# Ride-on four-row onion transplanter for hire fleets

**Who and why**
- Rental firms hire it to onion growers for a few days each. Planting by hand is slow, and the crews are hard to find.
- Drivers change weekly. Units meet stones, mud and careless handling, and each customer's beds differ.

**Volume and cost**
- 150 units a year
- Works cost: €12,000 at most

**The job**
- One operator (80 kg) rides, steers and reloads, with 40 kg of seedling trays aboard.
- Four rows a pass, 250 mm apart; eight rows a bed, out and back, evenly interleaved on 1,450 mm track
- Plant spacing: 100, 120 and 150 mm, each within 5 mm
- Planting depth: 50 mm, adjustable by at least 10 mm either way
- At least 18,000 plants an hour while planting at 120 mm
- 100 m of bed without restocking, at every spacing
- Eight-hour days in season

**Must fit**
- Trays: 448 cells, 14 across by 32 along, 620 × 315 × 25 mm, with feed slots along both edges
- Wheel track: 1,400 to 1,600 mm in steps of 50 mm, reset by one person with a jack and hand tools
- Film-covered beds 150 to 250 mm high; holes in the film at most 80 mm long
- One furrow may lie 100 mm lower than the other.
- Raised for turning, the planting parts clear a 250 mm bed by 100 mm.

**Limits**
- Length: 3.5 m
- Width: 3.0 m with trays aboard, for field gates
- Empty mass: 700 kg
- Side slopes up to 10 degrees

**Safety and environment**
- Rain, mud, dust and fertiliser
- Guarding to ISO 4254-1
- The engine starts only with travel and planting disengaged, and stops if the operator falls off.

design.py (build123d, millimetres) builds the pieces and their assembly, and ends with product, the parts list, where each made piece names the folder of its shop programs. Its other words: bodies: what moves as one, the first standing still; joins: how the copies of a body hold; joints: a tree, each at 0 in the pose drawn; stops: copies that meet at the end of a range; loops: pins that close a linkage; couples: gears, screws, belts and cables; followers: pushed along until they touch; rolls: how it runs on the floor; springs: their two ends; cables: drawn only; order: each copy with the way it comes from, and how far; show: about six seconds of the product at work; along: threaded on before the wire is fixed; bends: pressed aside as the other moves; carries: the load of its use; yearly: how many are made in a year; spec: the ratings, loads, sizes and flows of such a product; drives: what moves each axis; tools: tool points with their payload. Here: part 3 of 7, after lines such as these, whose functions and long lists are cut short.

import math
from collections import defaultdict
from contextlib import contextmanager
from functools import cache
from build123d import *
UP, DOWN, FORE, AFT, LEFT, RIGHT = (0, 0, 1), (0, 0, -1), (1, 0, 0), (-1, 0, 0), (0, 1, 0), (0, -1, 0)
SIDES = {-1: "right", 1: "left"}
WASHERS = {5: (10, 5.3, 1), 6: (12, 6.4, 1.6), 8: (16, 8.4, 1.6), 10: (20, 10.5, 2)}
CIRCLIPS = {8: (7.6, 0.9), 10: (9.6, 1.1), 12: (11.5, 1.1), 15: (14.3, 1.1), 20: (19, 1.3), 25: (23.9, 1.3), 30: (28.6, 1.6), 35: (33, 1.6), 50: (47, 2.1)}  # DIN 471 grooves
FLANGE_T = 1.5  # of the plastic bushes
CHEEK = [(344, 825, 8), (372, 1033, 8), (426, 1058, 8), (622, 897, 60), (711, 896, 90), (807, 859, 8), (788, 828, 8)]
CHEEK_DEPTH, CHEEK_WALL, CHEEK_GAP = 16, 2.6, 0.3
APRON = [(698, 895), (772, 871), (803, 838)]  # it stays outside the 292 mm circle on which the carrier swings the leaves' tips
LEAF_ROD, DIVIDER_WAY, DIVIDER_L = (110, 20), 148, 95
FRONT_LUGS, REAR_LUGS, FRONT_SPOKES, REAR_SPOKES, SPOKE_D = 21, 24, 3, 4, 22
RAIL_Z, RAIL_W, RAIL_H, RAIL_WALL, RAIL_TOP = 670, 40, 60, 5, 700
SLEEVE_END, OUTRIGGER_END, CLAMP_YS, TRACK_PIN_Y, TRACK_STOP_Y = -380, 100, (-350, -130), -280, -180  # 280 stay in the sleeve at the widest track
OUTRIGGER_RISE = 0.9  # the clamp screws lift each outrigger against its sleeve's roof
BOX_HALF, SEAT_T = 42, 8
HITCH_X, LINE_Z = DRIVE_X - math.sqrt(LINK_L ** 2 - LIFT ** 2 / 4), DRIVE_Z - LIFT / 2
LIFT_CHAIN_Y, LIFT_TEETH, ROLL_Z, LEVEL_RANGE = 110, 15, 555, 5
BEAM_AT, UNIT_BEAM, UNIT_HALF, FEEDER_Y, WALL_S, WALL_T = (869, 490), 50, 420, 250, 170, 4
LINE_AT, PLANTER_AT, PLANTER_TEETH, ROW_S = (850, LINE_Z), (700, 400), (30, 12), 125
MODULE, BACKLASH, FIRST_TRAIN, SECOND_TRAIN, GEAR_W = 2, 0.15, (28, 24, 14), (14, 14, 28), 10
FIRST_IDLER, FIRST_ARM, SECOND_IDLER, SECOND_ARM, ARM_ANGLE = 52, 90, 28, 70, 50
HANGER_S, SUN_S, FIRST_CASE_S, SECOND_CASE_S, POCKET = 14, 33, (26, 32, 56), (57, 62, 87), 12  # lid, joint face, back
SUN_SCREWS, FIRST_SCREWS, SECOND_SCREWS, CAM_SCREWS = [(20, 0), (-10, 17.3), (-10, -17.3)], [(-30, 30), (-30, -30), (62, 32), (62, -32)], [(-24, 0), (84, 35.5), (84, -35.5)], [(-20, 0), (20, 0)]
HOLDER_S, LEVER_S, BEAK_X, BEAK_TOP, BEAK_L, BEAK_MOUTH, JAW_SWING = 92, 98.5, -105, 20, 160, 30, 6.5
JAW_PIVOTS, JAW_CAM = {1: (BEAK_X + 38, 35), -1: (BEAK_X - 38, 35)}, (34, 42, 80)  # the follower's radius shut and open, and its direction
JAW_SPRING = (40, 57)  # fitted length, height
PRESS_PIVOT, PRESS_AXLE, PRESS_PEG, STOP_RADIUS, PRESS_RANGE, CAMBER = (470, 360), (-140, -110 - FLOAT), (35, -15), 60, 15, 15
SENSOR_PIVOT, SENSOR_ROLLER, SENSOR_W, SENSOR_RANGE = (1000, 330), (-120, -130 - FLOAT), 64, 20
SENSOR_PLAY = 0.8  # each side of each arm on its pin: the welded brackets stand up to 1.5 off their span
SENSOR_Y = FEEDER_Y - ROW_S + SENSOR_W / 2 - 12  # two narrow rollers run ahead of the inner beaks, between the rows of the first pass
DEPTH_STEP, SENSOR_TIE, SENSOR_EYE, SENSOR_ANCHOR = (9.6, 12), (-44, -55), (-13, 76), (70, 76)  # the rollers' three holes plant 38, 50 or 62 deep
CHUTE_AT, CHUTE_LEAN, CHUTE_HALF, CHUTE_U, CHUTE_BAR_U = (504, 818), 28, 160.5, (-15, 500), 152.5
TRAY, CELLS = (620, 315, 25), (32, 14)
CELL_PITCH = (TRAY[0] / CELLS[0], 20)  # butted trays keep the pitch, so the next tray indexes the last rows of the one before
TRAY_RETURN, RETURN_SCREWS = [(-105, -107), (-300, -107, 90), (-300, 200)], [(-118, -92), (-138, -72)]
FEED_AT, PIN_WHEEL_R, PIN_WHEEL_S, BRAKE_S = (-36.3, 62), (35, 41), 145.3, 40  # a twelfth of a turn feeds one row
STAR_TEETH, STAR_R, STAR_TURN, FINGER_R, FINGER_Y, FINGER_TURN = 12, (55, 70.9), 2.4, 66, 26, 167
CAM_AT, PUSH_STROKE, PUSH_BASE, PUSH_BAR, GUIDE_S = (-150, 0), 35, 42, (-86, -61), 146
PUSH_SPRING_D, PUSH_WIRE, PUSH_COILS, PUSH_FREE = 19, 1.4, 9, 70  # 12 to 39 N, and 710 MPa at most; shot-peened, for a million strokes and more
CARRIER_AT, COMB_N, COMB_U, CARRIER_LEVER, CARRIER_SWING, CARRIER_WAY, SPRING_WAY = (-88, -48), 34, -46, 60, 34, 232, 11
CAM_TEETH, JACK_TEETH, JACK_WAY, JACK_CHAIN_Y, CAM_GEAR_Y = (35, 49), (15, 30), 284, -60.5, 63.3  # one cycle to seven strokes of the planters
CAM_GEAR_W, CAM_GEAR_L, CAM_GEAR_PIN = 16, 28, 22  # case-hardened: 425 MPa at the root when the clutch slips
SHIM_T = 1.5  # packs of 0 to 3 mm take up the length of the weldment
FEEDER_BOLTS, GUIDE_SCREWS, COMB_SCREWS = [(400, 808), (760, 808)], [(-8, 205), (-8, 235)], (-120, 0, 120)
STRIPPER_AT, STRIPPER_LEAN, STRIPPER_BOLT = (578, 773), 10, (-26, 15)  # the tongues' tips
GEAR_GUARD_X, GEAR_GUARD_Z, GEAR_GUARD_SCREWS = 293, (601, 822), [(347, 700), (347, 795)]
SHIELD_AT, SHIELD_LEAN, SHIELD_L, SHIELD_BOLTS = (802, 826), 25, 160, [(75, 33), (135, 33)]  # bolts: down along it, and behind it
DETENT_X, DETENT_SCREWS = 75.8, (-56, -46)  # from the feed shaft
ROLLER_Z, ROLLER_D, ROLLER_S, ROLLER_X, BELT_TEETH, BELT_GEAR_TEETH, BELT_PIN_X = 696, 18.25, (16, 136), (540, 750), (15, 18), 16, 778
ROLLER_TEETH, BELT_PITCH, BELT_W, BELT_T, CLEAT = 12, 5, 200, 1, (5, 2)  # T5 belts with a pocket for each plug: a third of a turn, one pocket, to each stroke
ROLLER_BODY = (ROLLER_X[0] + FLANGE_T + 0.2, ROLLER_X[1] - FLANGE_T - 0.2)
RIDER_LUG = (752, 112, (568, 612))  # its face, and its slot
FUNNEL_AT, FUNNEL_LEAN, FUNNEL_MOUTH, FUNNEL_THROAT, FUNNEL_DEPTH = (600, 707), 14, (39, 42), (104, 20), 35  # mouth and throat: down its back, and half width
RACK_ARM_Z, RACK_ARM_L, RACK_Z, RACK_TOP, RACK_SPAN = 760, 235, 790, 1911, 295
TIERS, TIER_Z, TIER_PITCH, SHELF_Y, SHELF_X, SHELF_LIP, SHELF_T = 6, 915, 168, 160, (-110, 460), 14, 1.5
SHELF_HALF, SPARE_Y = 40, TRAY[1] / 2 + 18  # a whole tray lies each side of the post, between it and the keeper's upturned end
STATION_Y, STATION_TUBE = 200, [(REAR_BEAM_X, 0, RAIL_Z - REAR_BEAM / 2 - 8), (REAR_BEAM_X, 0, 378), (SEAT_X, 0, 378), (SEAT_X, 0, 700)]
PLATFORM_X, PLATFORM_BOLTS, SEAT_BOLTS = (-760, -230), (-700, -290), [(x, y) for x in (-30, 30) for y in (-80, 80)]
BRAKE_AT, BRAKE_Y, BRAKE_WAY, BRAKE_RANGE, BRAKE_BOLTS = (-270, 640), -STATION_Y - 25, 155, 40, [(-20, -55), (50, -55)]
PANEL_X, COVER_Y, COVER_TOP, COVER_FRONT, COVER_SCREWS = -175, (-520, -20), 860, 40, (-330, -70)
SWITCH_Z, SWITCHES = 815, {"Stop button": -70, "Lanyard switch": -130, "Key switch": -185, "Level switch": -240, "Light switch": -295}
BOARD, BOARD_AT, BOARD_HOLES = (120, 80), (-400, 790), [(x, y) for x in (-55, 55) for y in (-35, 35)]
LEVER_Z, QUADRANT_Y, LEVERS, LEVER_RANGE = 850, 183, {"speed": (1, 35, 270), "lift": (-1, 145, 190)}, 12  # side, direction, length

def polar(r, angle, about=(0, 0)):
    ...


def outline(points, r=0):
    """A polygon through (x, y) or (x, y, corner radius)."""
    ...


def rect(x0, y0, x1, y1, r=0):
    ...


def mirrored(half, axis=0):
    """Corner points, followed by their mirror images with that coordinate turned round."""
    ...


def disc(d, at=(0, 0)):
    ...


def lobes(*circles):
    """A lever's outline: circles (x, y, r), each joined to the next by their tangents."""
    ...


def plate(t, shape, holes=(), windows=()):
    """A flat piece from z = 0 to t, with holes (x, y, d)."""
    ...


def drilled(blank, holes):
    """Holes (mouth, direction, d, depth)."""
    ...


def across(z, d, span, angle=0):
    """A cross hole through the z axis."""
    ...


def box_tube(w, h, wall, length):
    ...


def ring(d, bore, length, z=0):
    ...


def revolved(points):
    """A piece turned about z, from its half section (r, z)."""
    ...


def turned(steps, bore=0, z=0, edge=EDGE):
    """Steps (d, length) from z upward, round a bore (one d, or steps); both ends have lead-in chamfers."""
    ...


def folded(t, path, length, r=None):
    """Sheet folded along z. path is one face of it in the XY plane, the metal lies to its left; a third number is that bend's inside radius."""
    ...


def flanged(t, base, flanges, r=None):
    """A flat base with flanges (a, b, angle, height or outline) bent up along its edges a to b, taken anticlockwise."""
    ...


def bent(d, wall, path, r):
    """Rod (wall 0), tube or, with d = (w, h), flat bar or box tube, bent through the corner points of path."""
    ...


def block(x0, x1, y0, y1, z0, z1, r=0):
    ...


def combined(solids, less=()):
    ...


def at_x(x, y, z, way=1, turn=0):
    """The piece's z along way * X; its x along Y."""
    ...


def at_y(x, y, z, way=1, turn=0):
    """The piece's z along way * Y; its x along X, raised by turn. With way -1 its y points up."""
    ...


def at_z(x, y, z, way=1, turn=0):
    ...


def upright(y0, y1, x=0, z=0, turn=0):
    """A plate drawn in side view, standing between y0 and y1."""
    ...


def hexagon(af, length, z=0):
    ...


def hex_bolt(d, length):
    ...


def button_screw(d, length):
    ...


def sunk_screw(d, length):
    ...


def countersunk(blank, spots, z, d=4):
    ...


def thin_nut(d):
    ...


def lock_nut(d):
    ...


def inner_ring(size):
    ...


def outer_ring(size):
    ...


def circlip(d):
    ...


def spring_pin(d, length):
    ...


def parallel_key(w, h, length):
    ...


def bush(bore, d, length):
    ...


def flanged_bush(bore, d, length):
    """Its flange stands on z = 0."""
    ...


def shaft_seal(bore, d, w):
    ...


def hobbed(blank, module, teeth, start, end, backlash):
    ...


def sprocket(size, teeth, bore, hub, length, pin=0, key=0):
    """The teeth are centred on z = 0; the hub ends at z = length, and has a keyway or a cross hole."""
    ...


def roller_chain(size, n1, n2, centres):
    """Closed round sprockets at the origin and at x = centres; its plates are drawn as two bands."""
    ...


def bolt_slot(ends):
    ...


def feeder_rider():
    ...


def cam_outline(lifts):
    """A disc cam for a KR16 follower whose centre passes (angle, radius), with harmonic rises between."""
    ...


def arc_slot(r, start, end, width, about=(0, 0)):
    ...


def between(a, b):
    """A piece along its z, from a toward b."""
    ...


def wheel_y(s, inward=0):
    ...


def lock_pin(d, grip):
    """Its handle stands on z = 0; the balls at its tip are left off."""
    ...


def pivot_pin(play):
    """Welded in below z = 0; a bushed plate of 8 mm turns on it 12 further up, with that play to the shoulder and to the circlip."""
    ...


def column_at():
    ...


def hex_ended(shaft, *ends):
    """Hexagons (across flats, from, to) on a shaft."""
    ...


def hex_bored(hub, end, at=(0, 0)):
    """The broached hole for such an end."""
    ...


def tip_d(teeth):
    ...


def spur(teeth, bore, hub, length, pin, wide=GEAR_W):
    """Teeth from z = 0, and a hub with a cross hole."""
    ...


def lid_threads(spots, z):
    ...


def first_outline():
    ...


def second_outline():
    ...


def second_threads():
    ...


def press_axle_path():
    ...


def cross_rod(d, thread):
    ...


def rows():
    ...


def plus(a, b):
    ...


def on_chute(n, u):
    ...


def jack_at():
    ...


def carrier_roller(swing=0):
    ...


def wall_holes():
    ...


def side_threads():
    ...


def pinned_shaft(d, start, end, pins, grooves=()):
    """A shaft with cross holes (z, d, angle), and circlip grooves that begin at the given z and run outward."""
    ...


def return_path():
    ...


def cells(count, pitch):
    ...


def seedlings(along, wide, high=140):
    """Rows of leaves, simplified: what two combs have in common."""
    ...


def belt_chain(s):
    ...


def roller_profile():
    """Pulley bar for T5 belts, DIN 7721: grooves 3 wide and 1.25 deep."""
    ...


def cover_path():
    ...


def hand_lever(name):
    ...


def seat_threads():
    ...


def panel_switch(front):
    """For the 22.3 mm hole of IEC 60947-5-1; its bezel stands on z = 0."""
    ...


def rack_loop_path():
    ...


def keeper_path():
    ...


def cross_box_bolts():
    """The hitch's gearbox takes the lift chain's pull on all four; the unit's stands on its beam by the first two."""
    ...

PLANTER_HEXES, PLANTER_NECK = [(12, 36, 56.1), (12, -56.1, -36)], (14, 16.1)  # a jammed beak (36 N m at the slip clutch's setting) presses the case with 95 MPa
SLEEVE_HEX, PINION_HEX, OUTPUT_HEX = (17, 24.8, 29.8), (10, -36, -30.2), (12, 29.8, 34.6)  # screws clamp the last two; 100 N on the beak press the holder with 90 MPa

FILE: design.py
@cache
def make_beak_gear():
    blank = turned([(10, 5), (tip_d(SECOND_TRAIN[2]), GEAR_W), (20, 1.8), (15, OUTPUT_HEX[2] - GEAR_W - 1.8)], [(0, OUTPUT_HEX[2] - 12), (6, 17)], -5)
    return hex_ended(hobbed(blank, MODULE, SECOND_TRAIN[2], 0, GEAR_W, BACKLASH), OUTPUT_HEX)


@cache
def make_first_case():
    with BuildPart() as case:
        add(hex_bored(plate(24, first_outline(), [(FIRST_IDLER, 0, 7.98), (FIRST_ARM, 0, 23)]), PLANTER_HEXES[0]))
        with BuildSketch(Plane.XY.offset(24)):
            add(lobes((0, 0, 32), (FIRST_IDLER, 0, 28), (FIRST_ARM, 0, 18)))
        extrude(amount=-4, mode=Mode.SUBTRACT)
        with BuildSketch(Plane.XY.offset(24)):
            add(lobes((0, 0, 32), (FIRST_IDLER, 0, 28), (FIRST_ARM, 0, 18)))
            Circle(10.5, mode=Mode.SUBTRACT)  # the hub reaches into the sun gear
        extrude(amount=-POCKET, mode=Mode.SUBTRACT)
    return drilled(case.part, [((0, 0, 0), UP, 22, 4), *lid_threads(FIRST_SCREWS, 24)])


@cache
def make_first_lid():
    return hex_bored(plate(6, first_outline(), [(0, 0, 72), *[(x, y, 4.5) for x, y in FIRST_SCREWS]]), PINION_HEX, (FIRST_ARM, 0))  # the seal's seat is bored


@cache
def make_second_case():
    with BuildPart() as case:
        add(plate(25, second_outline(), [(0, 0, 14), (SECOND_IDLER, 0, 7.98), (SECOND_ARM, 0, 24)]))
        with BuildSketch(Plane.XY.offset(25)):
            add(lobes((0, 0, 18.5), (SECOND_ARM, 0, 32)))
        extrude(amount=-POCKET, mode=Mode.SUBTRACT)
    return drilled(case.part, [((SECOND_ARM, 0, 4), UP, 31.99, 10), *second_threads()])  # seat of a 6002 bearing


@cache
def make_second_lid():
    return countersunk(hex_bored(plate(5, second_outline(), [(SECOND_ARM, 0, 10.1)]), SLEEVE_HEX), SECOND_SCREWS, 5)


@cache
def make_jaw_cam():
    shut, wide, _ = JAW_CAM
    return countersunk(plate(4, cam_outline([(5, shut), (55, wide), (125, wide), (175, shut)]), [(0, 0, 17)]), CAM_SCREWS, 4)


@cache
def make_beak_holder():
    return hex_bored(plate(5, lobes((0, 0, 16), (*JAW_PIVOTS[1], 11), (*JAW_PIVOTS[-1], 10)), [(*at, 8.1) for at in JAW_PIVOTS.values()]), OUTPUT_HEX)


@cache
def make_jaw_pin():
    return turned([(8, 5), (13, 1.4), (8, 19.2), CIRCLIPS[8], (8, 2.5)])


@cache
def make_jaw_boss():
    return turned([(12, 3), (15, 16)], 8.1, edge=0.3)


def jaw_pad(s):
    """What both levers share: the pad for the jaw, and the tail whose tongue seats the spring."""
    half, z = JAW_SPRING[0] / 2, JAW_SPRING[1]
    points = [(3, BEAK_TOP - 2, 3), (3, BEAK_TOP - 36, 3), (24, BEAK_TOP - 36, 3), (52, 36, 14), (30, z + 5, 4), (half, z + 5), (half, z + 2), (half - 16, z + 1), (half - 16, z - 1), (half, z - 2), (half, z - 6), (26, 42), (22, BEAK_TOP - 2)]
    return outline([(BEAK_X + s * x, *rest) for x, *rest in points])


@cache
def make_front_jaw_lever():
    with BuildSketch() as shape:
        add(lobes((*polar(*JAW_CAM[::2]), 8), (*JAW_PIVOTS[1], 12)))
        add(lobes((BEAK_X + 30, 41, 4), (BEAK_X, 35, 5)))  # presses the rear lever's finger down
        add(jaw_pad(1))
    return plate(3, shape.sketch, [(*JAW_PIVOTS[1], 12.1), (*polar(*JAW_CAM[::2]), 6.02)])


@cache
def make_rear_jaw_lever():
    with BuildSketch() as shape:
        add(rect(BEAK_X - 30, 22, BEAK_X + 4, 29.98, 1))
        add(jaw_pad(-1))
    return plate(3, shape.sketch, [(*JAW_PIVOTS[-1], 12.1)])


def jaw_slope():
    return math.atan((BEAK_MOUTH - 2) / BEAK_L)


@cache
def make_jaw():
    side = BEAK_L - 50
    high = lambda x: (BEAK_MOUTH - 0.2 - x * math.sin(jaw_slope())) / math.cos(jaw_slope()) - 3
    web = plate(1.5, outline(mirrored([(0, 20.5), (side + 5, 20.5), (BEAK_L + 2, 5, 3)], 1)))
    return flanged(1.5, web, [((0, -20.5), (side, -20.5), 90, [(0, 0), (side, 0), (side, high(0)), (0, high(side))]), ((side, 20.5), (0, 20.5), 90, [(0, 0), (side, 0), (side, high(side)), (0, high(0))])])


@cache
def make_jaw_spring():
    return ring(8, 6, JAW_SPRING[0])


@cache
def make_planter_sprocket():
    return sprocket("06B", PLANTER_TEETH[1], 15.03, 25, 13.5, pin=5)


@cache
def make_line_sprocket():
    return sprocket("06B", PLANTER_TEETH[0], 20.03, 36, 13.5, pin=6)


@cache
def make_planter_chain():
    return roller_chain("06B", *PLANTER_TEETH, math.dist(LINE_AT, PLANTER_AT))


@cache
def make_press_pivot_rod():
    return drilled(cross_rod(20, 8), [across(y + s * 23.2, 6, 21) for y in rows() for s in SIDES])


@cache
def make_press_stop_rod():
    return cross_rod(16, 8)


@cache
def make_press_arm():
    with BuildSketch() as shape:
        add(lobes((*PRESS_AXLE, 14), (-90, -20, 18), (0, 0, 24), (*PRESS_PEG, 11)))
        add(lobes((0, 0, 22), (*polar(STOP_RADIUS, 90 + PRESS_RANGE / 2), 25)))
    return plate(6, shape.sketch, [(0, 0, 30.2), (*PRESS_PEG, 12.2)], [arc_slot(STOP_RADIUS, 90, 90 + PRESS_RANGE, 16.3), rect(PRESS_AXLE[0] - 6.05, PRESS_AXLE[1] - 20, PRESS_AXLE[0] + 6.05, PRESS_AXLE[1] + 5.2)])


@cache
def make_press_arm_boss():
    return turned([(30, 40)], 20.1, -20)


@cache
def make_press_axle():
    return bent(12, 0, press_axle_path(), 24)


@cache
def make_press_axle_collar():
    return ring(24, 12.2, 3)


@cache
def make_press_wheel():
    return revolved(mirrored([(6.1, 18), (15, 18), (17, 3, 3), (76, 3, 3), (78, 17), (85, 17, 5)], 1))


def press_spring_length():
    return round(math.dist((0, STOP_RADIUS), PRESS_PEG) - 14, 1)


@cache
def make_press_spring():
    return ring(14, 10, press_spring_length())


@cache
def make_spring_peg():
    return turned([(12, 13.5), (9, 3), (12, 3.5)])  # the groove keeps the spring's loop


@cache
def make_sensor_bracket():
    face, (x, z) = BEAM_AT[0] + UNIT_BEAM / 2, SENSOR_PIVOT
    with BuildSketch() as shape:
        add(outline([(face, 468), (face, 512), (face + 25, 512, 10), (x + 22, z + 75, 30), (x + 22, z - 22, 20), (x - 22, z - 22, 20), (x - 22, z + 55, 30)]))
        add(lobes((x, z + SENSOR_ANCHOR[1], 15), (*plus(SENSOR_PIVOT, SENSOR_ANCHOR), 11)))
    return plate(10, shape.sketch, [(x, z, 20.2)])


@cache
def make_sensor_pin():
    return pivot_pin(SENSOR_PLAY)


@cache
def make_sensor_arm():
    depths = [plus(SENSOR_ROLLER, [k * v for v in DEPTH_STEP]) for k in (-1, 0, 1)]
    shape = lobes((*depths[0], 14), (0, 0, 22), (*polar(STOP_RADIUS, 90 + SENSOR_RANGE / 2), 26))
    return plate(8, shape, [(0, 0, 23), (*SENSOR_EYE, 6), *[(*at, 8.5) for at in (*depths, SENSOR_TIE)]], [arc_slot(STOP_RADIUS, 90, 90 + SENSOR_RANGE, 12.3)])


@cache
def make_sensor_tie():
    return turned([(16, 2 * SENSOR_Y + 24)], [(8, 20), (0, 2 * SENSOR_Y - 16), (8, 20)], -SENSOR_Y - 12)


@cache
def make_cable_anchor():
    return drilled(ring(14, 0, 32), [across(23, 5.5, 15)])  # the threaded end of the sensor cable's sheath stands in the cross hole; its two nuts are left off


@cache
def make_sensor_roller():
    return turned([(100, SENSOR_W - 8)], [(17.1, 14), (92, SENSOR_W - 36), (17.1, 14)], 4 - SENSOR_W / 2, 1)


@cache
def make_sensor_spindle():
    return turned([(17, 18.1), (24, 3), (17, SENSOR_W - 42.2), (24, 3), (17, 18.1)], [(0, SENSOR_W - 18), (8, 18)], -SENSOR_W / 2)


@cache
def make_unit_beam():
    return drilled(box_tube(UNIT_BEAM, UNIT_BEAM, 5, 2 * UNIT_HALF), [((LINE_AT[0] + x - BEAM_AT[0], -26, UNIT_HALF + y), LEFT, 9, 52) for x, y in cross_box_bolts()[:2]])


@cache
def make_head_plate():
    return plate(10, outline(mirrored([(110, 470 - ROLL_Z, 6), (110, 510 - ROLL_Z, 20), (35, 45, 30)])), [(0, 0, 50.2)])


@cache
def make_level_post():
    return box_tube(50, 30, 3, 270)


@cache
def make_inner_wall():
    shape = outline([(770, 470, 30), (844, 470), (844, 515), (886, 515), (886, 640, 30), (790, 820, 10), (335, 820, 20), (335, 630, 30), (450, 576, 20), (510, 576, 20), (560, 630, 30), (700, 630, 40)])
    windows = [rect(752, 546, 806, 658, 10), rect(625, 750, 735, 795, 12), bolt_slot(feeder_rider())]
    return plate(WALL_T, shape, wall_holes() + [(*jack_at(), 32.2), (*on_chute(*CAM_AT), 50.2), *[(*at, 4) for at in GEAR_GUARD_SCREWS]], windows)


@cache
def make_outer_wall():
    x, z = PRESS_PIVOT
    shape = outline([(840, 462, 6), (897, 462, 6), (897, 530, 30), (790, 820, 10), (380, 820, 10), (x - 35, z - 22, 18), (x + 30, z - 22, 18), (535, 610, 60), (730, 630, 60)])
    return plate(WALL_T, shape, wall_holes() + [(x, z, 9), (x, z + STOP_RADIUS, 9)], [rect(625, 750, 735, 795, 12)])


@cache
def make_roll_shaft():
    """A quill: ahead of the unit's gearbox it is thin and held only at its tip, so 0.5 mm between the two gearboxes bends it with 75 MPa."""
    start, step, neck, end = BELT_PIN_X - 18, BELT_PIN_X + 17, LINE_AT[0] + BOX_HALF, round(HITCH_X) + BOX_HALF + 14
    return drilled(turned([(15, step - start), (20, neck - step), (17, end - neck)], z=start), [across(BELT_PIN_X, 5, 16), across(LINE_AT[0] - BOX_HALF - 6, 6, 21), across(HITCH_X + BOX_HALF + 6, 6, 21)])


@cache
def make_quill_bush():
    return drilled(turned([(20, 14)], 17.1, -7, 0.3), [across(0, 6, 21)])


@cache
def make_line_shaft():
    end = FEEDER_Y + HANGER_S + 16 + SHIM_T
    return pinned_shaft(20, -end - 5, end + 5, [(BOX_HALF + 6, 6, 0), *[(y + 7.5, 6, 0) for y in (-FEEDER_Y, JACK_CHAIN_Y, FEEDER_Y)]], (-end, end))


@cache
def make_jackshaft():
    return pinned_shaft(20, -79, 79, [(JACK_CHAIN_Y + 7.5, 6, 0), (CAM_GEAR_Y - CAM_GEAR_PIN, 6, 0)])


@cache
def make_camshaft():
    return pinned_shaft(20, -FEEDER_Y - 22, FEEDER_Y + 6, [(y - 14, 6, 0) for y in (-FEEDER_Y, 0, FEEDER_Y)] + [(CAM_GEAR_Y - CAM_GEAR_PIN, 6, 0), (-104.2, 6, 0), (104.2, 6, 0)])


@cache
def make_feeder_sprocket():
    return sprocket("06B", JACK_TEETH[0], 20.03, 34, 13.5, pin=6)


@cache
def make_feeder_chain():
    return roller_chain("06B", *JACK_TEETH, math.dist(LINE_AT, jack_at()))


@cache
def make_jackshaft_boss():
    return turned([(32, 4), (36, 11)], 23)


@cache
def make_jack_gear():
    return spur(CAM_TEETH[0], 20, 36, CAM_GEAR_L, 6, CAM_GEAR_W)


@cache
def make_cam_gear():
    return spur(CAM_TEETH[1], 20, 36, CAM_GEAR_L, 6, CAM_GEAR_W)


@cache
def make_cam_hub():
    return drilled(turned([(34, 26)], 20.03, -22), [across(-14, 6, 35)])


@cache
def make_centre_hub():
    return drilled(turned([(31, 2 * FINGER_Y + 12)], 20.03, -FINGER_Y - 6), [across(-14, 6, 35)])


@cache
def make_camshaft_collar():
    return drilled(turned([(27, 3), (32, 17)], 20.03), [across(12, 6, 33)])


@cache
def make_push_cam():
    return plate(8, cam_outline([(0, PUSH_BASE + PUSH_STROKE), (85, PUSH_BASE), (275, PUSH_BASE)]), [(0, 0, 34.1)])


@cache
def make_carrier_cam():
    high, low = [math.dist(on_chute(*CAM_AT), carrier_roller(swing)) for swing in (0, CARRIER_SWING)]
    return plate(8, cam_outline([(5, high), (95, low), (100, low), (190, high)]), [(0, 0, 31.1)])


@cache
def make_feed_finger():
    return plate(6, lobes((0, 0, 23), (40, 0, 5), (FINGER_R, 0, 4)), [(0, 0, 31.1)])


@cache
def make_star_wheel():
    teeth = [polar(r, 360 * k / STAR_TEETH + a) for k in range(STAR_TEETH) for r, a in ((STAR_R[0], -3), (STAR_R[1], -1.2), (STAR_R[1], 1.2), (STAR_R[0], 3))]
    return plate(6, outline(teeth), [(0, 0, 24.1), *[(*polar(34, 60 * k), 22) for k in range(6)]])


@cache
def make_small_hub():
    return drilled(turned([(24, 19)], 15.03), [across(13, 5, 25)])


@cache
def make_detent_leaf():
    leaf = folded(0.5, [(DETENT_X - 15.2, 42), (DETENT_X - 17.2, 18.4), (DETENT_X, -2.1), (DETENT_X, -62)], 10, r=2)
    return drilled(leaf, [((DETENT_X - 1, z, 5), FORE, 4.5, 2) for z in DETENT_SCREWS])


@cache
def make_detent_bar():
    half = FEEDER_Y - WALL_S - WALL_T
    return plate(6, rect(-half, -70, half, -41), [(y, z, 4) for y, z in detent_spots()])


def detent_spots():
    return [(s * (FINGER_Y + 3), z) for s in SIDES for z in DETENT_SCREWS]

@cache
def make_feed_shaft():
    return pinned_shaft(15, FINGER_Y - FEEDER_Y, WALL_S + CHEEK_DEPTH, [(z, 5, 0) for z in (FINGER_Y + 13 - FEEDER_Y, -PIN_WHEEL_S - 13, BRAKE_S + 26, PIN_WHEEL_S + 13)])


@cache
def make_pin_wheel():
    root, tip = PIN_WHEEL_R
    teeth = [polar(r, 360 * k / STAR_TEETH + a) for k in range(STAR_TEETH) for r, a in ((root, -5), (tip, -2), (tip, 2), (root, 5))]
    return plate(3, outline(teeth), [(0, 0, 24.1)])  # its teeth enter the tray's feed slots, one to a row


FEED_BRAKE = "friction drag brake 3 N m with torque arm, bore 15"


@cache
def make_feed_brake():
    with BuildSketch() as shape:
        add(disc(56, FEED_AT))
        add(outline([(-30, 80), (-20, FEED_AT[1]), (-6.5, FEED_AT[1]), (-6.5, CHUTE_BAR_U + 10), (-12, CHUTE_BAR_U + 10), (-12, 120)]))
    room = Pos(FEED_AT) * turned([(24.1, 7), (44, 8), (24.1, 7)], z=-1)
    return drilled(combined([plate(20, shape.sketch)], [room]), [((-13, CHUTE_BAR_U, 10), FORE, 4.5, 8)])


@cache
def make_feed_brake_hub():
    return drilled(turned([(24, 6.3), (43.6, 7.4), (24, 18.3)], 15.03), [across(26, 5, 25)])


@cache
def make_feeder_side():
    with BuildSketch() as shape:
        add(outline(CHEEK))
        offset(amount=2)
        add(outline([(385, 798, 6), (775, 798, 6), (775, 840), (385, 840)]))
    return plate(WALL_T, shape.sketch, side_threads() + [(*on_chute(*FEED_AT), 17), *[(*at, 6.6) for at in FEEDER_BOLTS]])


BAR_THREADS = [((-6.5, 0, s), FORE, d, 5) for s, d in ((0, 8), (-BRAKE_S - 10, 4), (BRAKE_S + 10, 4))]  # tray end switch and brake


@cache
def make_chute_bar():
    return drilled(block(-6.5, -1.5, -12.5, 12.5, WALL_T - WALL_S, WALL_S - WALL_T), BAR_THREADS)


@cache
def make_guide_bar():
    holes = [(s, 6) for s in cells(CELLS[1], CELL_PITCH[1])] + [(s * GUIDE_S, 10.1) for s in SIDES]
    return drilled(block(-6.5, -1.5, -12.5, 12.5, WALL_T - WALL_S, WALL_S - WALL_T), [((-6.5, 0, s), FORE, d, 5) for s, d in holes])


@cache
def make_chute():
    (low, high), half = CHUTE_U, CHUTE_HALF - 3
    windows = [rect(s * (PIN_WHEEL_S + 1.5) - 3.5, FEED_AT[1] - 25, s * (PIN_WHEEL_S + 1.5) + 3.5, FEED_AT[1] + 25, 2) for s in SIDES]
    floor = plate(1.5, rect(-half, low, half, high), [(s, 0, 5.5) for s in cells(CELLS[1], CELL_PITCH[1])] + [(0, CHUTE_BAR_U, 10)], windows)
    return flanged(1.5, floor, [((half, low), (half, high), 90, 30), ((-half, high), (-half, low), 90, 30)])


@cache
def make_return_guide():
    return bent(6, 0, return_path(), 88)


@cache
def make_tray_return():
    """Leads the emptied tray up behind its chute, where the operator takes it; its weight keeps it butted to the next."""
    return folded(1, TRAY_RETURN, 2 * (WALL_S - 2))


@cache
def make_return_side():
    (n0, u0), (n1, _, r), (_, u1) = TRAY_RETURN
    band = [(n0, u0 - 3), (n1 - 3, u0 - 3, r + 3), (n1 - 3, u1), (n1 + 32, u1, 10), (n1 + 32, u0 + 45, 55), (n0, u0 + 45, 10)]
    return plate(2, outline(band), [(*at, 5.5) for at in RETURN_SCREWS])


@cache
def make_apron():
    (x0, z0), (x1, z1), _ = APRON
    return drilled(folded(1.5, APRON, 2 * (WALL_S - WALL_T)), [(((x0 + x1) / 2, (z0 + z1) / 2 - 3, WALL_S - WALL_T), (z0 - z1, x1 - x0, 0), 44, 12)])


@cache
def make_leaf_rod():
    return ring(10, 0, 2 * (WALL_S - WALL_T))


@cache
def make_leaf_divider():
    return ring(6, 0, DIVIDER_L)


@cache
def make_cheek_spacer():
    return ring(10, 5.3, CHEEK_DEPTH - CHEEK_WALL)


@cache
def make_tray_guide():
    return plate(2, outline([(-16, 192), (4, 192), (44, 245), (48, 420, 60), (30, CHUTE_U[1] + 5, 12), (-14, CHUTE_U[1] + 5, 12)], 4), [(n, u, 5.5) for n, u in GUIDE_SCREWS])


@cache
def make_push_guide():
    return turned([(10, 5), (15.5, 3), (9.7, -PUSH_BAR[0] - 9.5), (8, 0.5), CIRCLIPS[8], (8, 3)], edge=0.3)  # the shoulder sets it square and centres the spring; 0.36 of play in its bush takes up the weld's pull


@cache
def make_push_bar():
    holes = [(s, 4.97) for s in cells(CELLS[1], CELL_PITCH[1])] + [(s * GUIDE_S, 12) for s in SIDES]
    return drilled(block(*PUSH_BAR, -10, 10, -GUIDE_S - 10, GUIDE_S + 10), [((PUSH_BAR[0], 0, s), FORE, d, 26) for s, d in holes])


@cache
def make_push_pin():
    return turned([(5, -PUSH_BAR[0] - 0.5)])


@cache
def make_push_lug():
    n = CAM_AT[0] + PUSH_BASE
    return plate(6, outline(mirrored([(n - 7, 7, 6), (PUSH_BAR[0], 10)], 1)), [(n, 0, 6.02)])


@cache
def make_push_spring():
    return ring(PUSH_SPRING_D, PUSH_SPRING_D - 2 * PUSH_WIRE, -PUSH_BAR[1] - 6.5)


@cache
def make_carrier_shaft():
    end = UNIT_HALF + WALL_T + FLANGE_T + 0.1 + SHIM_T
    return pinned_shaft(15, -end - 4.4, end + 4.4, [(18.5, 5, 0), *[(a * FEEDER_Y + b * (CHUTE_HALF - 9), 5, 0) for a in SIDES for b in SIDES]], (-end, end))


@cache
def make_carrier_arm():
    return plate(3, lobes((*CARRIER_AT, 17), (COMB_N - 2, COMB_U, 8)), [(*CARRIER_AT, 24.1)])


@cache
def make_carrier_bar():
    return drilled(block(COMB_N - 4, COMB_N, COMB_U - 6, COMB_U + 6, -CHUTE_HALF - 1, CHUTE_HALF + 1), [((COMB_N - 5, COMB_U, s), FORE, 4.5, 6) for s in COMB_SCREWS])


@cache
def make_plug_comb():
    pockets = [lobes((s, 0, 7.5), (s, 20, 7.5)) for s in cells(CELLS[1], CELL_PITCH[1])]
    slits = [lobes((s, 0, 4), (s, -32, 4)) for s in cells(CELLS[1], CELL_PITCH[1])]  # for the stripper's tongues
    return plate(10, rect(-145, COMB_U - 6, 145, 5, 2), [(s, COMB_U, 4) for s in COMB_SCREWS], pockets + slits)


@cache
def make_carrier_lever():
    peg = polar(CARRIER_LEVER, CARRIER_WAY - SPRING_WAY)
    with BuildSketch() as shape:
        add(lobes((0, 0, 18), (CARRIER_LEVER, 0, 9)))
        add(lobes((0, 0, 17), (*peg, 12)))
    return plate(6, shape.sketch, [(0, 0, 24.1), (CARRIER_LEVER, 0, 6.02), (*peg, 12.2)])


def carrier_spring_line():
    """From the press wheels' stop rod to the peg on the carrier lever, and the spring's length between them."""
    rod, peg = plus(PRESS_PIVOT, (0, STOP_RADIUS)), polar(CARRIER_LEVER, SPRING_WAY, on_chute(*CARRIER_AT))
    return rod, peg, round(math.dist(rod, peg) - 14, 1)


@cache
def make_carrier_spring():
    return ring(16, 11, carrier_spring_line()[2])  # 6 N m at the end of the swing, where stripping 28 plugs takes 2


@cache
def make_stripper():
    """Its tongues stand in the comb's slits at the end of the swing and lift the plugs out, which drop onto the belts."""
    half, (v, out) = WALL_S - 4, STRIPPER_BOLT
    tongues = [p for s in cells(CELLS[1], CELL_PITCH[1])[::-1] if s > 0 for p in ((s + 2.5, -34), (s + 2.5, 0, 1), (s - 2.5, 0, 1), (s - 2.5, -34))]
    web = plate(2, outline(mirrored([(160, -57), (160, v - 12), (half, v - 12), (half, v + 12), (150, v + 12), (150, -34), *tongues])))
    ears = flanged(2, web, [((half, v - 12), (half, v + 12), 90, 22), ((-half, v + 12), (-half, v - 12), 90, 22)])
    return drilled(ears, [((s * (WALL_S + 1), v, out), (-s, 0, 0), 6.6, 4) for s in SIDES])


@cache
def make_gear_guard():
    """Between the operator and the cams, gears and star wheels."""
    (low, high), half = GEAR_GUARD_Z, FEEDER_Y - WALL_S - 1.5
    z0, z1, boss = low + 71, high - 6, round(on_chute(*CAM_AT)[1])
    side = [(z0, 0), (z1, 0), (z1, 60, 5), (boss + 32, 60, 5), (boss + 20, 43, 5), (boss - 20, 43, 5), (boss - 32, 60, 5), (z0, 60, 5)]
    guard = flanged(1.5, plate(1.5, rect(-half, low, half, high)), [((4 - half, low), (half - 4, low), 90, 60), ((60, high), (-60, high), 45, 150),
                                                                    ((half, z0), (half, z1), 90, [(z1 - z, *rest) for z, *rest in side]), ((-half, z1), (-half, z0), 90, [(z - z0, *rest) for z, *rest in side])])
    return drilled(guard, [((s * half, z, x - GEAR_GUARD_X), (s, 0, 0), 4.5, 4) for s in SIDES for x, z in GEAR_GUARD_SCREWS])


@cache
def make_front_shield():
    """Closes a feeder in front of its belt chain and planters."""
    half, top = WALL_S - 3, SHIELD_BOLTS[0][0] - 13
    shield = flanged(1.5, plate(1.5, rect(-half, 0, half, SHIELD_L, 4)), [((half, top), (half, SHIELD_L - 8), 90, 40), ((-half, SHIELD_L - 8), (-half, top), 90, 40)])
    return drilled(shield, [((s * half, v, depth), (s, 0, 0), 6.6, 4) for s in SIDES for v, depth in SHIELD_BOLTS])


@cache
def make_drop_funnel():
    (v0, w0), (v1, w1) = FUNNEL_MOUTH, FUNNEL_THROAT
    back = plate(1.5, outline(mirrored([(0, w0), FUNNEL_MOUTH, FUNNEL_THROAT], 1)))
    return flanged(1.5, back, [((0, w0), (0, -w0), FUNNEL_LEAN, 18), ((v0, -w0), (v1, -w1), 90, FUNNEL_DEPTH - 3), ((v1, w1), (v0, w0), 90, FUNNEL_DEPTH - 3)])


@cache
def make_funnel_plate():
    return plate(1.5, outline(mirrored([(v, w + 3.5, 1) for v, w in (FUNNEL_MOUTH, FUNNEL_THROAT)], 1)))


@cache
def make_rider_lug():
    _, y, (low, high) = RIDER_LUG
    wall = FEEDER_Y - WALL_S
    return plate(4, outline([(wall, low - 14), (y + 14, low - 14, 8), (y + 14, high + 14, 8), (wall, high + 14)]), windows=[bolt_slot([(y, low), (y, high)])])


@cache
def make_belt_plate():
    bores = [((a * s, -1, 18), LEFT, 17, 5) for a in SIDES for s in ROLLER_S]
    return drilled(folded(3, mirrored([(-WALL_S, 26), (-WALL_S, 0)]), 36), bores + [((s * WALL_S, 16, 18), (-s, 0, 0), 6.6, 3) for s in SIDES])


def belt_roller(rear, front):
    journals = turned([(15, rear + ROLLER_X[1] - ROLLER_X[0] + front)], z=ROLLER_X[0] - rear)
    return combined([journals, Pos(0, 0, ROLLER_BODY[0]) * plate(ROLLER_BODY[1] - ROLLER_BODY[0], outline(roller_profile()))])


@cache
def make_idle_roller():
    return belt_roller(5, 5)


@cache
def make_drive_roller():
    return drilled(belt_roller(26, 50), [across(ROLLER_X[0] - 20, 5, 16), across(BELT_PIN_X, 5, 16)])


@cache
def make_geared_roller():
    return drilled(belt_roller(26, 5), [across(ROLLER_X[0] - 20, 5, 16)])


@cache
def make_cross_belt():
    """Its teeth are left off."""
    span, arc, back = ROLLER_S[1] - ROLLER_S[0], ROLLER_TEETH * BELT_PITCH / 2, ROLLER_D / 2 + BELT_T

    def cleat_place(at):
        lower, at = divmod(at, span + arc)
        return Pos(span * lower, 0) * Rot(0, 0, 180 * lower) * Pos(min(at, span), 0) * Rot(0, 0, 90 - 180 * max(at - span, 0) / arc) * Pos(back - BELT_T / 2, 0)

    with BuildPart() as belt:
        with BuildSketch():
            add(lobes((0, 0, back), (span, 0, back)))
            with Locations(*[cleat_place(at) for at in range(9, round(2 * (span + arc)), CELL_PITCH[1])]):
                Rectangle(CLEAT[0] + BELT_T / 2, CLEAT[1], align=(Align.MIN, Align.CENTER))
            add(lobes((0, 0, ROLLER_D / 2), (span, 0, ROLLER_D / 2)), mode=Mode.SUBTRACT)
        extrude(amount=BELT_W / 2, both=True)
    return belt.part


@cache
def make_belt_gear():
    return spur(BELT_GEAR_TEETH, 15, 24, 21, 5)


@cache
def make_belt_sprocket():
    return sprocket("06B", BELT_TEETH[1], 15.03, 25, 16, pin=5)


@cache
def make_double_sprocket():
    return drilled(combined([at_z(0, 0, -10 * s, s) * sprocket("06B", BELT_TEETH[0], 15.03, 25, 10) for s in SIDES]), [across(0, 5, 26)])


@cache
def make_left_belt_chain():
    return belt_chain(1)


@cache
def make_right_belt_chain():
    return belt_chain(-1)


@cache
def make_tray():
    tray = block(0, TRAY[2], CHUTE_U[0], CHUTE_U[1] + 5, -TRAY[1] / 2, TRAY[1] / 2)  # without the emptied end that curls into the return guides, and with cells only at the pins
    slots = [block(-1, 6, CHUTE_U[0] - 1, CHUTE_U[1] + 6, s * (PIN_WHEEL_S + 1.5) - 2.5, s * (PIN_WHEEL_S + 1.5) + 2.5) for s in SIDES]
    return drilled(combined([tray], slots), [((-1, 0, s), FORE, 16, 28) for s in cells(CELLS[1], CELL_PITCH[1])])


@cache
def make_seedlings():
    return seedlings(25, CELLS[1])


@cache
def make_rack_outrigger():
    return box_tube(40, 40, 3, 140)


@cache
def make_rack_arm():
    return box_tube(60, RACK_Z - RACK_ARM_Z, 4, RACK_ARM_L + 52)


@cache
def make_rack_socket():
    return drilled(turned([(50, 95)], 34.2), [((26, 0, 55), AFT, 10, 26)])


@cache
def make_clamp_lever():
    return combined([turned([(10, 25), (19, 16)]), Pos(0, 0, 39) * plate(12, lobes((0, 0, 12), (80, 0, 6)))])


@cache
def make_rack_post():
    return ring(34, 26, RACK_TOP - RACK_Z - 3)


@cache
def make_post_cap():
    return ring(34, 0, 3)


@cache
def make_strut_plug():
    return turned([(14.08, 10), (18.5, 3)], z=-10)


@cache
def make_rack_strut():
    return ring(19, 14, RACK_TOP - TIER_Z + 20)


@cache
def make_rack_rung():
    return ring(12, 0, 2 * SHELF_Y + 40, -SHELF_Y - 20)


@cache
def make_rack_top_rod():
    return ring(8, 0, RACK_SPAN - 12)


@cache
def make_shelf():
    (x0, x1), half = SHELF_X, SHELF_HALF
    slots = [lobes((a, 0, 12), (b, 0, 12)) for a, b in ((x0 + 50, -10), (55, 120), (180, RACK_SPAN - 15), (RACK_SPAN + 45, x1 - 35))]
    floor = plate(SHELF_T, outline(mirrored([(x0, half), (x1 - 4, half), (x1 - 4, half - 2), (x1, half - 2)], 1)), [(x0 + 14, 0, 6.6)], slots)
    tab = [(0, 0), (2 * half - 4, 0), (2 * half - 4, 42, 18), (0, 42, 18)]
    return flanged(SHELF_T, floor, [((x0, -half), (x1 - 4, -half), 90, SHELF_LIP - 2 * SHELF_T), ((x1 - 4, half), (x0, half), 90, SHELF_LIP - 2 * SHELF_T), ((x1, 2 - half), (x1, half - 2), 90, tab)])


@cache
def make_rack_loop():
    return bent(6, 0, rack_loop_path(), 12)


@cache
def make_tray_keeper():
    return bent(5, 0, keeper_path(), 10)


@cache
def make_shelf_stopper():
    return turned([(6, 12), (18, 70)], z=-12)


@cache
def make_spare_tray():
    return plate(TRAY[2], rect(-TRAY[0] / 2, -TRAY[1] / 2, TRAY[0] / 2, TRAY[1] / 2, 6))  # the same tray as in the chutes, without its cells


@cache
def make_spare_seedlings():
    return seedlings(*CELLS, 114)  # their tips bow under the tier above


@cache
def make_station_pad():
    return plate(8, rect(-33, -38, 33, 38, 6))  # leads the seat's moment into the beam's side walls


def station_holes():
    return [((x, 0, STATION_TUBE[1][2] + 18), DOWN, 6.6, 40) for x in PLATFORM_BOLTS]


@cache
def make_station_tube():
    return drilled(bent(34, 5, STATION_TUBE, 85), station_holes())


@cache
def make_platform():
    (x0, x1), half = PLATFORM_X, STATION_Y + 25
    grip = [lobes((x - 22, y, 6), (x + 22, y, 6)) for x in range(x0 + 45, x1, 70) for y in cells(6, 60)]
    tread = plate(2.5, rect(x0, -half, x1, half, 8), [(x, s * STATION_Y, 6.6) for x in PLATFORM_BOLTS for s in SIDES], grip)
    return flanged(2.5, tread, [((x1, 20 - STATION_Y), (x1, STATION_Y - 20), 90, 22), ((x0, STATION_Y - 20), (x0, 20 - STATION_Y), 90, 22)])


@cache
def make_platform_rib():
    return plate(5, rect(20 - STATION_Y, -24, STATION_Y - 20, 0))


@cache
def make_seat_plate():
    return plate(8, rect(-45, -STATION_Y - 22, 45, STATION_Y + 22, 15), [(x, y, 9) for x, y in SEAT_BOLTS])


@cache
def make_brake_bracket():
    x, _, z = STATION_TUBE[0]
    return plate(8, outline([(x + 15, z), (x - 40, z), (x - 60, z - 22, 20), (BRAKE_AT[0] - 38, z - 22, 10), (BRAKE_AT[0] - 38, z - 62, 10), (x + 15, z - 90, 10)]), [(*plus(BRAKE_AT, at), 9) for at in BRAKE_BOLTS])


@cache
def make_brake_ratchet():
    return combined([plate(5, outline([(-35, -70), (65, -70), (65, -25), (20, 28), (-35, 28)], 10), [(*at, 9) for at in BRAKE_BOLTS]), turned([(24, 5), (12, 16.4), (22, 3)], z=4)])


@cache
def make_brake_lever():
    return combined([plate(16, lobes((0, 0, 20), (160, 0, 10)), [(0, 0, 12.2)]), at_x(150, 0, 8) * turned([(26, 110), (12, 8)], edge=2)])


HAND_BRAKE = "hand brake lever 260 with ratchet, for two cables"  # its first notch locks the differential; the rest opens the hydrostat's bypass and brakes


@cache
def make_seat():
    with BuildPart() as seat:
        add(upright(-200, 200) * plate(400, outline([(-130, 0, 15), (130, 0, 15), (130, 55, 28), (-70, 45, 50), (-100, 130, 14), (-140, 130, 14)])))
        add(block(-145, 130, -200, 200, 0, 140, 70), mode=Mode.INTERSECT)
    return drilled(seat.part, seat_threads())


@cache
def make_cover_pad():
    return plate(10, rect(COVER_SCREWS[0] - 20, -22, COVER_SCREWS[1] + 20, 22, 4), [*[(y, 0, 6) for y in COVER_SCREWS], (TRACK_PIN_Y, OUTRIGGER_RISE, 22)])


@cache
def make_rear_cover():
    holes = [(TRACK_PIN_Y, RAIL_Z + OUTRIGGER_RISE, 22.3)] + [(y, RAIL_Z, 6.6) for y in COVER_SCREWS] + [(y, SWITCH_Z, 22.3) for y in SWITCHES.values()] + [(*plus(BOARD_AT, at), 3.4) for at in BOARD_HOLES]
    return drilled(folded(1.5, cover_path(), COVER_Y[1] - COVER_Y[0]), [((PANEL_X - 2, z, COVER_Y[1] - y), FORE, d, 3) for y, z, d in holes])


@cache
def make_rear_cover_end():
    return plate(1.5, outline([*cover_path()[:4], (PANEL_X - 1.5, 790)], 3))


SWITCH_THREAD = [{"male": True, "d": 22, "pitch": 1, "from": [0, 0, 0], "to": [0, 0, -14]}]


@cache
def make_switch_nut():
    return combined([hexagon(26, 4)], [ring(22, 0, 4)])


@cache
def make_stop_button():
    return panel_switch(revolved([(0, 0), (10, 0), (10, 14), (20, 14), (20, 24, 6), (0, 26)]))


@cache
def make_lanyard_switch():
    return panel_switch(combined([turned([(14, 18)]), Pos(0, 0, 7) * plate(4, lobes((0, 0, 13), (0, 26, 7)), [(0, 26, 6)])]))


@cache
def make_key_switch():
    return panel_switch(block(-11, 11, -1.2, 1.2, 2, 30))


@cache
def make_level_switch():
    return panel_switch(turned([(16, 12), (9, 24)]))


@cache
def make_light_switch():
    return panel_switch(block(-4, 4, -12, 12, 2, 18, 3))


@cache
def make_control_board():
    return plate(1.6, rect(-BOARD[0] / 2, -BOARD[1] / 2, BOARD[0] / 2, BOARD[1] / 2), [(x, y, 3.2) for x, y in BOARD_HOLES])


@cache
def make_board_spacer():
    return combined([hexagon(5.5, 12)], [ring(3, 0, 12)])


@cache
def make_quadrant_bar():
    return ring(20, 0, round(QUADRANT_Y - 3 - column_at()[1] - 17, 1))


def lever_switches():
    return [polar(60, way) for _, way, _ in LEVERS.values()]


@cache
def make_quadrant():
    return plate(6, outline(mirrored([(18, -100), (72, 48)]), 12), [(0, 0, 8.2), (0, -45, 12.1), *[(*at, 8) for at in lever_switches()]])


@cache
def make_speed_lever():
    return hand_lever("speed")


@cache
def make_lift_lever():
    return hand_lever("lift")


@cache
def make_friction_washer():
    return ring(36, 8.1, 2)


@cache
def make_lever_knob():
    with BuildPart() as knob:
        Sphere(16)
        add(ring(18, 0, 28, -28))
        add(block(-2.5, 2.5, -5, 5, -29, 0), mode=Mode.SUBTRACT)
    return knob.part


@cache
def make_lever_switch():
    return turned([(8, 24), (6, 6)])


@cache
def make_proximity_switch():
    return turned([(8, 24), (6.5, 6)])


# Standard parts
@cache
def make_bearing_6002_inner():
    return inner_ring(6002)


@cache
def make_bearing_6002_outer():
    return outer_ring(6002)


@cache
def make_bearing_6004_inner():
    return inner_ring(6004)


@cache
def make_bearing_6004_outer():
    return outer_ring(6004)


@cache
def make_bearing_6205_inner():
    return inner_ring(6205)


@cache
def make_bearing_6205_outer():
    return outer_ring(6205)


@cache
def make_bearing_6206_inner():
    return inner_ring(6206)


@cache
def make_bearing_6206_outer():
    return outer_ring(6206)


@cache
def make_bolt_m6x16():
    return hex_bolt(6, 16)


@cache
def make_bolt_m6x35():
    return hex_bolt(6, 35)


@cache
def make_bolt_m6x55():
    return hex_bolt(6, 55)


@cache
def make_bolt_m8x20():
    return hex_bolt(8, 20)


@cache
def make_bolt_m8x25():
    return hex_bolt(8, 25)


@cache
def make_bolt_m8x35():
    return hex_bolt(8, 35)


@cache
def make_bolt_m8x60():
    return hex_bolt(8, 60)


@cache
def make_bolt_m10x30():
    return hex_bolt(10, 30)


@cache
def make_bolt_m10x40():
    return hex_bolt(10, 40)


@cache
def make_bolt_m12x30():
    return hex_bolt(12, 30)


@cache
def make_bush_10x12x25():
    return bush(10, 12, 25)


@cache
def make_bush_12x14x12():
    return bush(12, 14, 12)


@cache
def make_bush_20x23x12():
    return bush(20, 23, 12)


@cache
def make_button_screw_m3x6():
    return button_screw(3, 6)


@cache
def make_button_screw_m4x8():
    return button_screw(4, 8)


@cache
def make_button_screw_m4x10():
    return button_screw(4, 10)


@cache
def make_button_screw_m4x12():
    return button_screw(4, 12)


@cache
def make_button_screw_m4x16():
    return button_screw(4, 16)


@cache
def make_button_screw_m5x8():
    return button_screw(5, 8)


@cache
def make_button_screw_m5x12():
    return button_screw(5, 12)


@cache
def make_button_screw_m5x20():
    return button_screw(5, 20)


@cache
def make_button_screw_m6x10():
    return button_screw(6, 10)


@cache
def make_button_screw_m6x45():
    return button_screw(6, 45)


@cache
def make_circlip_8():
    return circlip(8)


@cache
def make_circlip_10():
    return circlip(10)


@cache
def make_circlip_12():
    return circlip(12)


@cache
def make_circlip_15():
    return circlip(15)


@cache
def make_circlip_20():
    return circlip(20)


@cache
def make_circlip_25():
    return circlip(25)


@cache
def make_circlip_30():
    return circlip(30)


@cache
def make_circlip_35():
    return circlip(35)


@cache
def make_circlip_50():
    return circlip(50)


@cache
def make_dowel_8x24():
    return turned([(8, 24)])


@cache
def make_flanged_bush_15x17x4():
    return flanged_bush(15, 17, 4)


@cache
def make_flanged_bush_20x23x8():
    return flanged_bush(20, 23, 8)


@cache
def make_flanged_bush_20x23x15():
    return flanged_bush(20, 23, 15)


@cache
def make_flanged_bush_40x44x30():
    return combined([flanged_bush(40, 44, 30)], [revolved([(0, 0), (20, 0), (20 + FLANGE_T, FLANGE_T), (0, FLANGE_T)])])


@cache
def make_flanged_bush_35x39x12():
    return flanged_bush(35, 39, 12)


@cache
def make_flanged_bush_50x55x25():
    return flanged_bush(50, 55, 25)


@cache
def make_key_6x6x25():
    return parallel_key(6, 6, 25)


@cache
def make_key_8x7x40():
    return parallel_key(8, 7, 40)


@cache
def make_lock_pin_12x70():
    return lock_pin(12, 70)


@cache
def make_lock_pin_8x40():
    return lock_pin(8, 40)


@cache
def make_nut_m5():
    return lock_nut(5)


@cache
def make_nut_m6():
    return lock_nut(6)


@cache
def make_nut_m8():
    return lock_nut(8)


@cache
def make_nut_m10():
    return lock_nut(10)


@cache
def make_nut_m12():
    return lock_nut(12)


@cache
def make_shaft_seal_30x52x7():
    return shaft_seal(30, 52, 7)


@cache
def make_shaft_seal_35x62x7():
    return shaft_seal(35, 62, 7)


@cache
def make_shaft_seal_62x72x6():
    return shaft_seal(62, 72, 6)


@cache
def make_shim_15():
    return ring(21, 15.1, SHIM_T)


@cache
def make_shim_20():
    return ring(28, 20.1, SHIM_T)


@cache
def make_spring_pin_5x24():
    return spring_pin(5, 24)


@cache
def make_spring_pin_6x32():
    return spring_pin(6, 32)


@cache
def make_spring_pin_6x36():
    return spring_pin(6, 36)


@cache
def make_spring_pin_8x60():
    return spring_pin(8, 60)


@cache
def make_spring_pin_10x60():
    return spring_pin(10, 60)


@cache
def make_sunk_screw_m4x12():
    return sunk_screw(4, 12)


@cache
def make_sunk_screw_m4x20():
    return sunk_screw(4, 20)


@cache
def make_thin_nut_m8():
    return thin_nut(8)


@cache
def make_thin_nut_m10():
    return thin_nut(10)


@cache
def make_thin_nut_m12():
    return thin_nut(12)


@cache
def make_washer_m8():
    return ring(*WASHERS[8])


@cache
def make_wide_washer_m5():
    return ring(15, 5.3, 1.2)


@cache
def make_wide_washer_m6():
    return ring(18, 6.4, 1.6)


# -------------------- places, joins and joints, in the order of assembly --------------------
PLACES, BODIES, JOINS, JOINTS, COUPLES, LOOPS, FOLLOWERS, SPRINGS, STOPS, BENDS = defaultdict(list), {"frame": []}, [], [], [], [], [], [], [], []
BENCHES = [[]]  # the order of assembly, then that of each group being built aside
S235, S355, DC01, C45, CRMO, SHAFTING, GEAR_STEEL = "mild steel S235", "structural steel S355", "steel DC01", "steel C45", "alloy steel 42CrMo4", "hardened shaft steel", "case-hardening steel 16MnCr5"
INOX, ALU, POM = "stainless steel 304", "aluminium 6061-T6", "acetal (POM)"
RED, SILVER, WHITE, DARK, BLACK, ZINC, OILED = "#c8143c plastic", "#b4b9c0 paint", "white paint", "#45474b paint", "black paint", "zinc steel", "blackened steel"


def made(folder, material, finish, **more):
    return {"folder": folder, "material": material, "finish": finish, **more}


def bought(name, material=None, finish=None, grams=None, **more):
    return {"bought": name, **({"material": material, "finish": finish, "grams": grams} if material else {}), **more}


def threads(holes, male=False):
    """Metric coarse threads in holes, or on studs, given as (mouth, direction, d, depth)."""
    pitch = {3: 0.5, 4: 0.7, 5: 0.8, 6: 1, 8: 1.25, 10: 1.5, 12: 1.75, 16: 2}
    return [{"male": male, "d": d, "pitch": pitch[d], "from": list(mouth), "to": list(Vector(mouth) + Vector(way) * depth)} for mouth, way, d, depth in holes]


def tapped(spots, d, t):
    return threads([((x, y, 0), UP, d, t) for x, y in spots])


def axis_of(place, way=(0, 0, 1)):
    return tuple(round(v, 5) for v in (place * Pos(way)).position - place.position)


def join(copy, **joins):
    for kind, others in joins.items():
        JOINS.extend([copy, other, kind] for other in ([others] if isinstance(others, str) else others))


def copy_of(piece, place, body, **joins):
    PLACES[piece].append(place)
    copy = f"{piece}-{len(PLACES[piece])}"
    BODIES.setdefault(body, []).append(copy)
    join(copy, **joins)
    return copy


def step(copies, way, travel):
    how = {"in_place": way} if isinstance(way, str) else {"path": way} if isinstance(way, list) else {"from": list(way), "travel": travel}
    BENCHES[-1].append({"put": copies, **(how if BENCHES[-1] else {})})


def put(piece, place, body, way=None, travel=60, **joins):
    """Places a copy on a body, joins it, and makes it the next step: it comes from way, or along its own z."""
    copy = copy_of(piece, place, body, **joins)
    step([copy], way or axis_of(place), travel)
    return copy


@contextmanager
def group(name, way=UP, travel=200):
    BENCHES.append([])
    yield
    steps = BENCHES.pop()
    BENCHES[-1].append({"group": name, "steps": steps})
    step(["@" + name], way, travel)


def joint(name, on, at, axis, kind="hinge", moves=None, **more):
    JOINTS.append({"name": name, "type": kind, "on": on, "moves": moves or name, "at": list(at), "axis": list(axis), **more})
    return moves or name


def couple(follows, drive, between, **more):
    COUPLES.append({"follows": follows, "drive": drive, "between": between, **more})


def fastener(kind, place, body, nut=None, way=None):
    """A screw whose head bears at place, and a lock nut at the far side of a grip of nut mm. In a tapped hole in metal it is set with thread locker."""
    size, length = kind.split()[-1].split("x")
    screw = put(kind, place, body, way, int(length) + 2)
    if nut:
        put("Nut " + size, place * Pos(0, 0, -nut) * Rot(180, 0, 0), body, travel=int(length) - nut + 2)
    return screw


def set_screw(kind, place, body, seat):
    """A screw that presses with its tip, locked by a thin nut on the face that lies seat mm under its head."""
    size, length = kind.split()[-1].split("x")
    with group(f"set screw {size} {len(PLACES[kind]) + 1}", axis_of(place), 60):
        screw = put(kind, place, body)
        put("Thin nut " + size, place * Pos(0, 0, -seat), body, axis_of(place, DOWN), int(length))
    return screw


def bearing(size, place, housing, fixed, moving, shaft=None):
    """Both rings, pushed in along -z of place. Gives the inner ring."""
    rings = [copy_of(f"Bearing {size} outer", place, fixed, press=housing), copy_of(f"Bearing {size} inner", place, moving, press=shaft or [])]
    step(rings, axis_of(place), 80)
    return rings[1]


def cross_pin(size, place, body, *holds, angle=0):
    """A spring pin across the z axis of place."""
    return put("Spring pin " + size, place * Rot(0, 0, angle) * Rot(0, 90, 0), body, travel=int(size.split("x")[1]) + 4, press=holds)


def pull_pin(name, size, place, on):
    """A ball lock pin, which is taken away before the track is set."""
    reach = int(size.split("x")[1]) + 15
    put("Lock pin " + size, place, joint(name, on, place.position, axis_of(place), "slide", range=[0, reach], loose=True), travel=reach)


def clip(d, place, body, shaft):
    return put(f"Circlip {d}", place, body, travel=10, snap=shaft)


def spring(piece, a, b, bodies, way):
    copy = put(piece, between(a, b), bodies[0], way)
    SPRINGS.append({"copy": copy, "from": [bodies[0], list(a)], "to": [bodies[1], list(b)]})


def chain_drive(piece, place, body, follows, drive, sprockets, teeth):
    """teeth: the driver's, then the follower's."""
    couple(follows, drive, sprockets, ratio=teeth[0] / teeth[1], belt=put(piece, place, body, "wound"))


def tensioner(rider, place, body, t, way=None):
    """A rider that stands on a plate of t mm, bolted through its slot."""
    put(rider, place, body, way, 45)
    put("Washer M8", place * at_z(0, 0, -t, -1), body, travel=10)
    fastener("Bolt M8x25" if t > 6 else "Bolt M8x20", place * at_z(0, 0, -t - WASHERS[8][2], -1), body)


def meshed(turn, teeth, way, mate):
    """How a gear of mate teeth stands, in the direction way from one that stands at turn."""
    return way + 180 + (180 + (way - turn) * teeth) / mate


def wheel(end, x, z, s, hub, hub_place, hub_d, spokes, first, lugs, body):
    """Rim, spokes, hub and gusset are welded in a jig; the tyre is vulcanised on. Gives the hub."""
    middle = lambda angle: at_y(x, wheel_y(s), z, -s, angle)
    hoop = put(f"{end} rim", middle(0), body)
    rods = [put(f"{end} spoke", place, body, axis_of(place, DOWN), 12, weld=hoop) for k in range(spokes) for place in [middle(first + 360 * k / spokes) * at_x(hub_d / 2, 0, 0)]]
    hub = put(hub, hub_place, body, weld=rods)
    put(f"{end} gusset", middle(first) * Pos(0, 0, -SPOKE_D / 2 - 6), body, (0, s, 0), weld=[hub, *rods])
    TYRES.append([body, put(f"{end} tyre", middle(180 / lugs - 90), body, "poured", overmould=hoop)])
    return hub
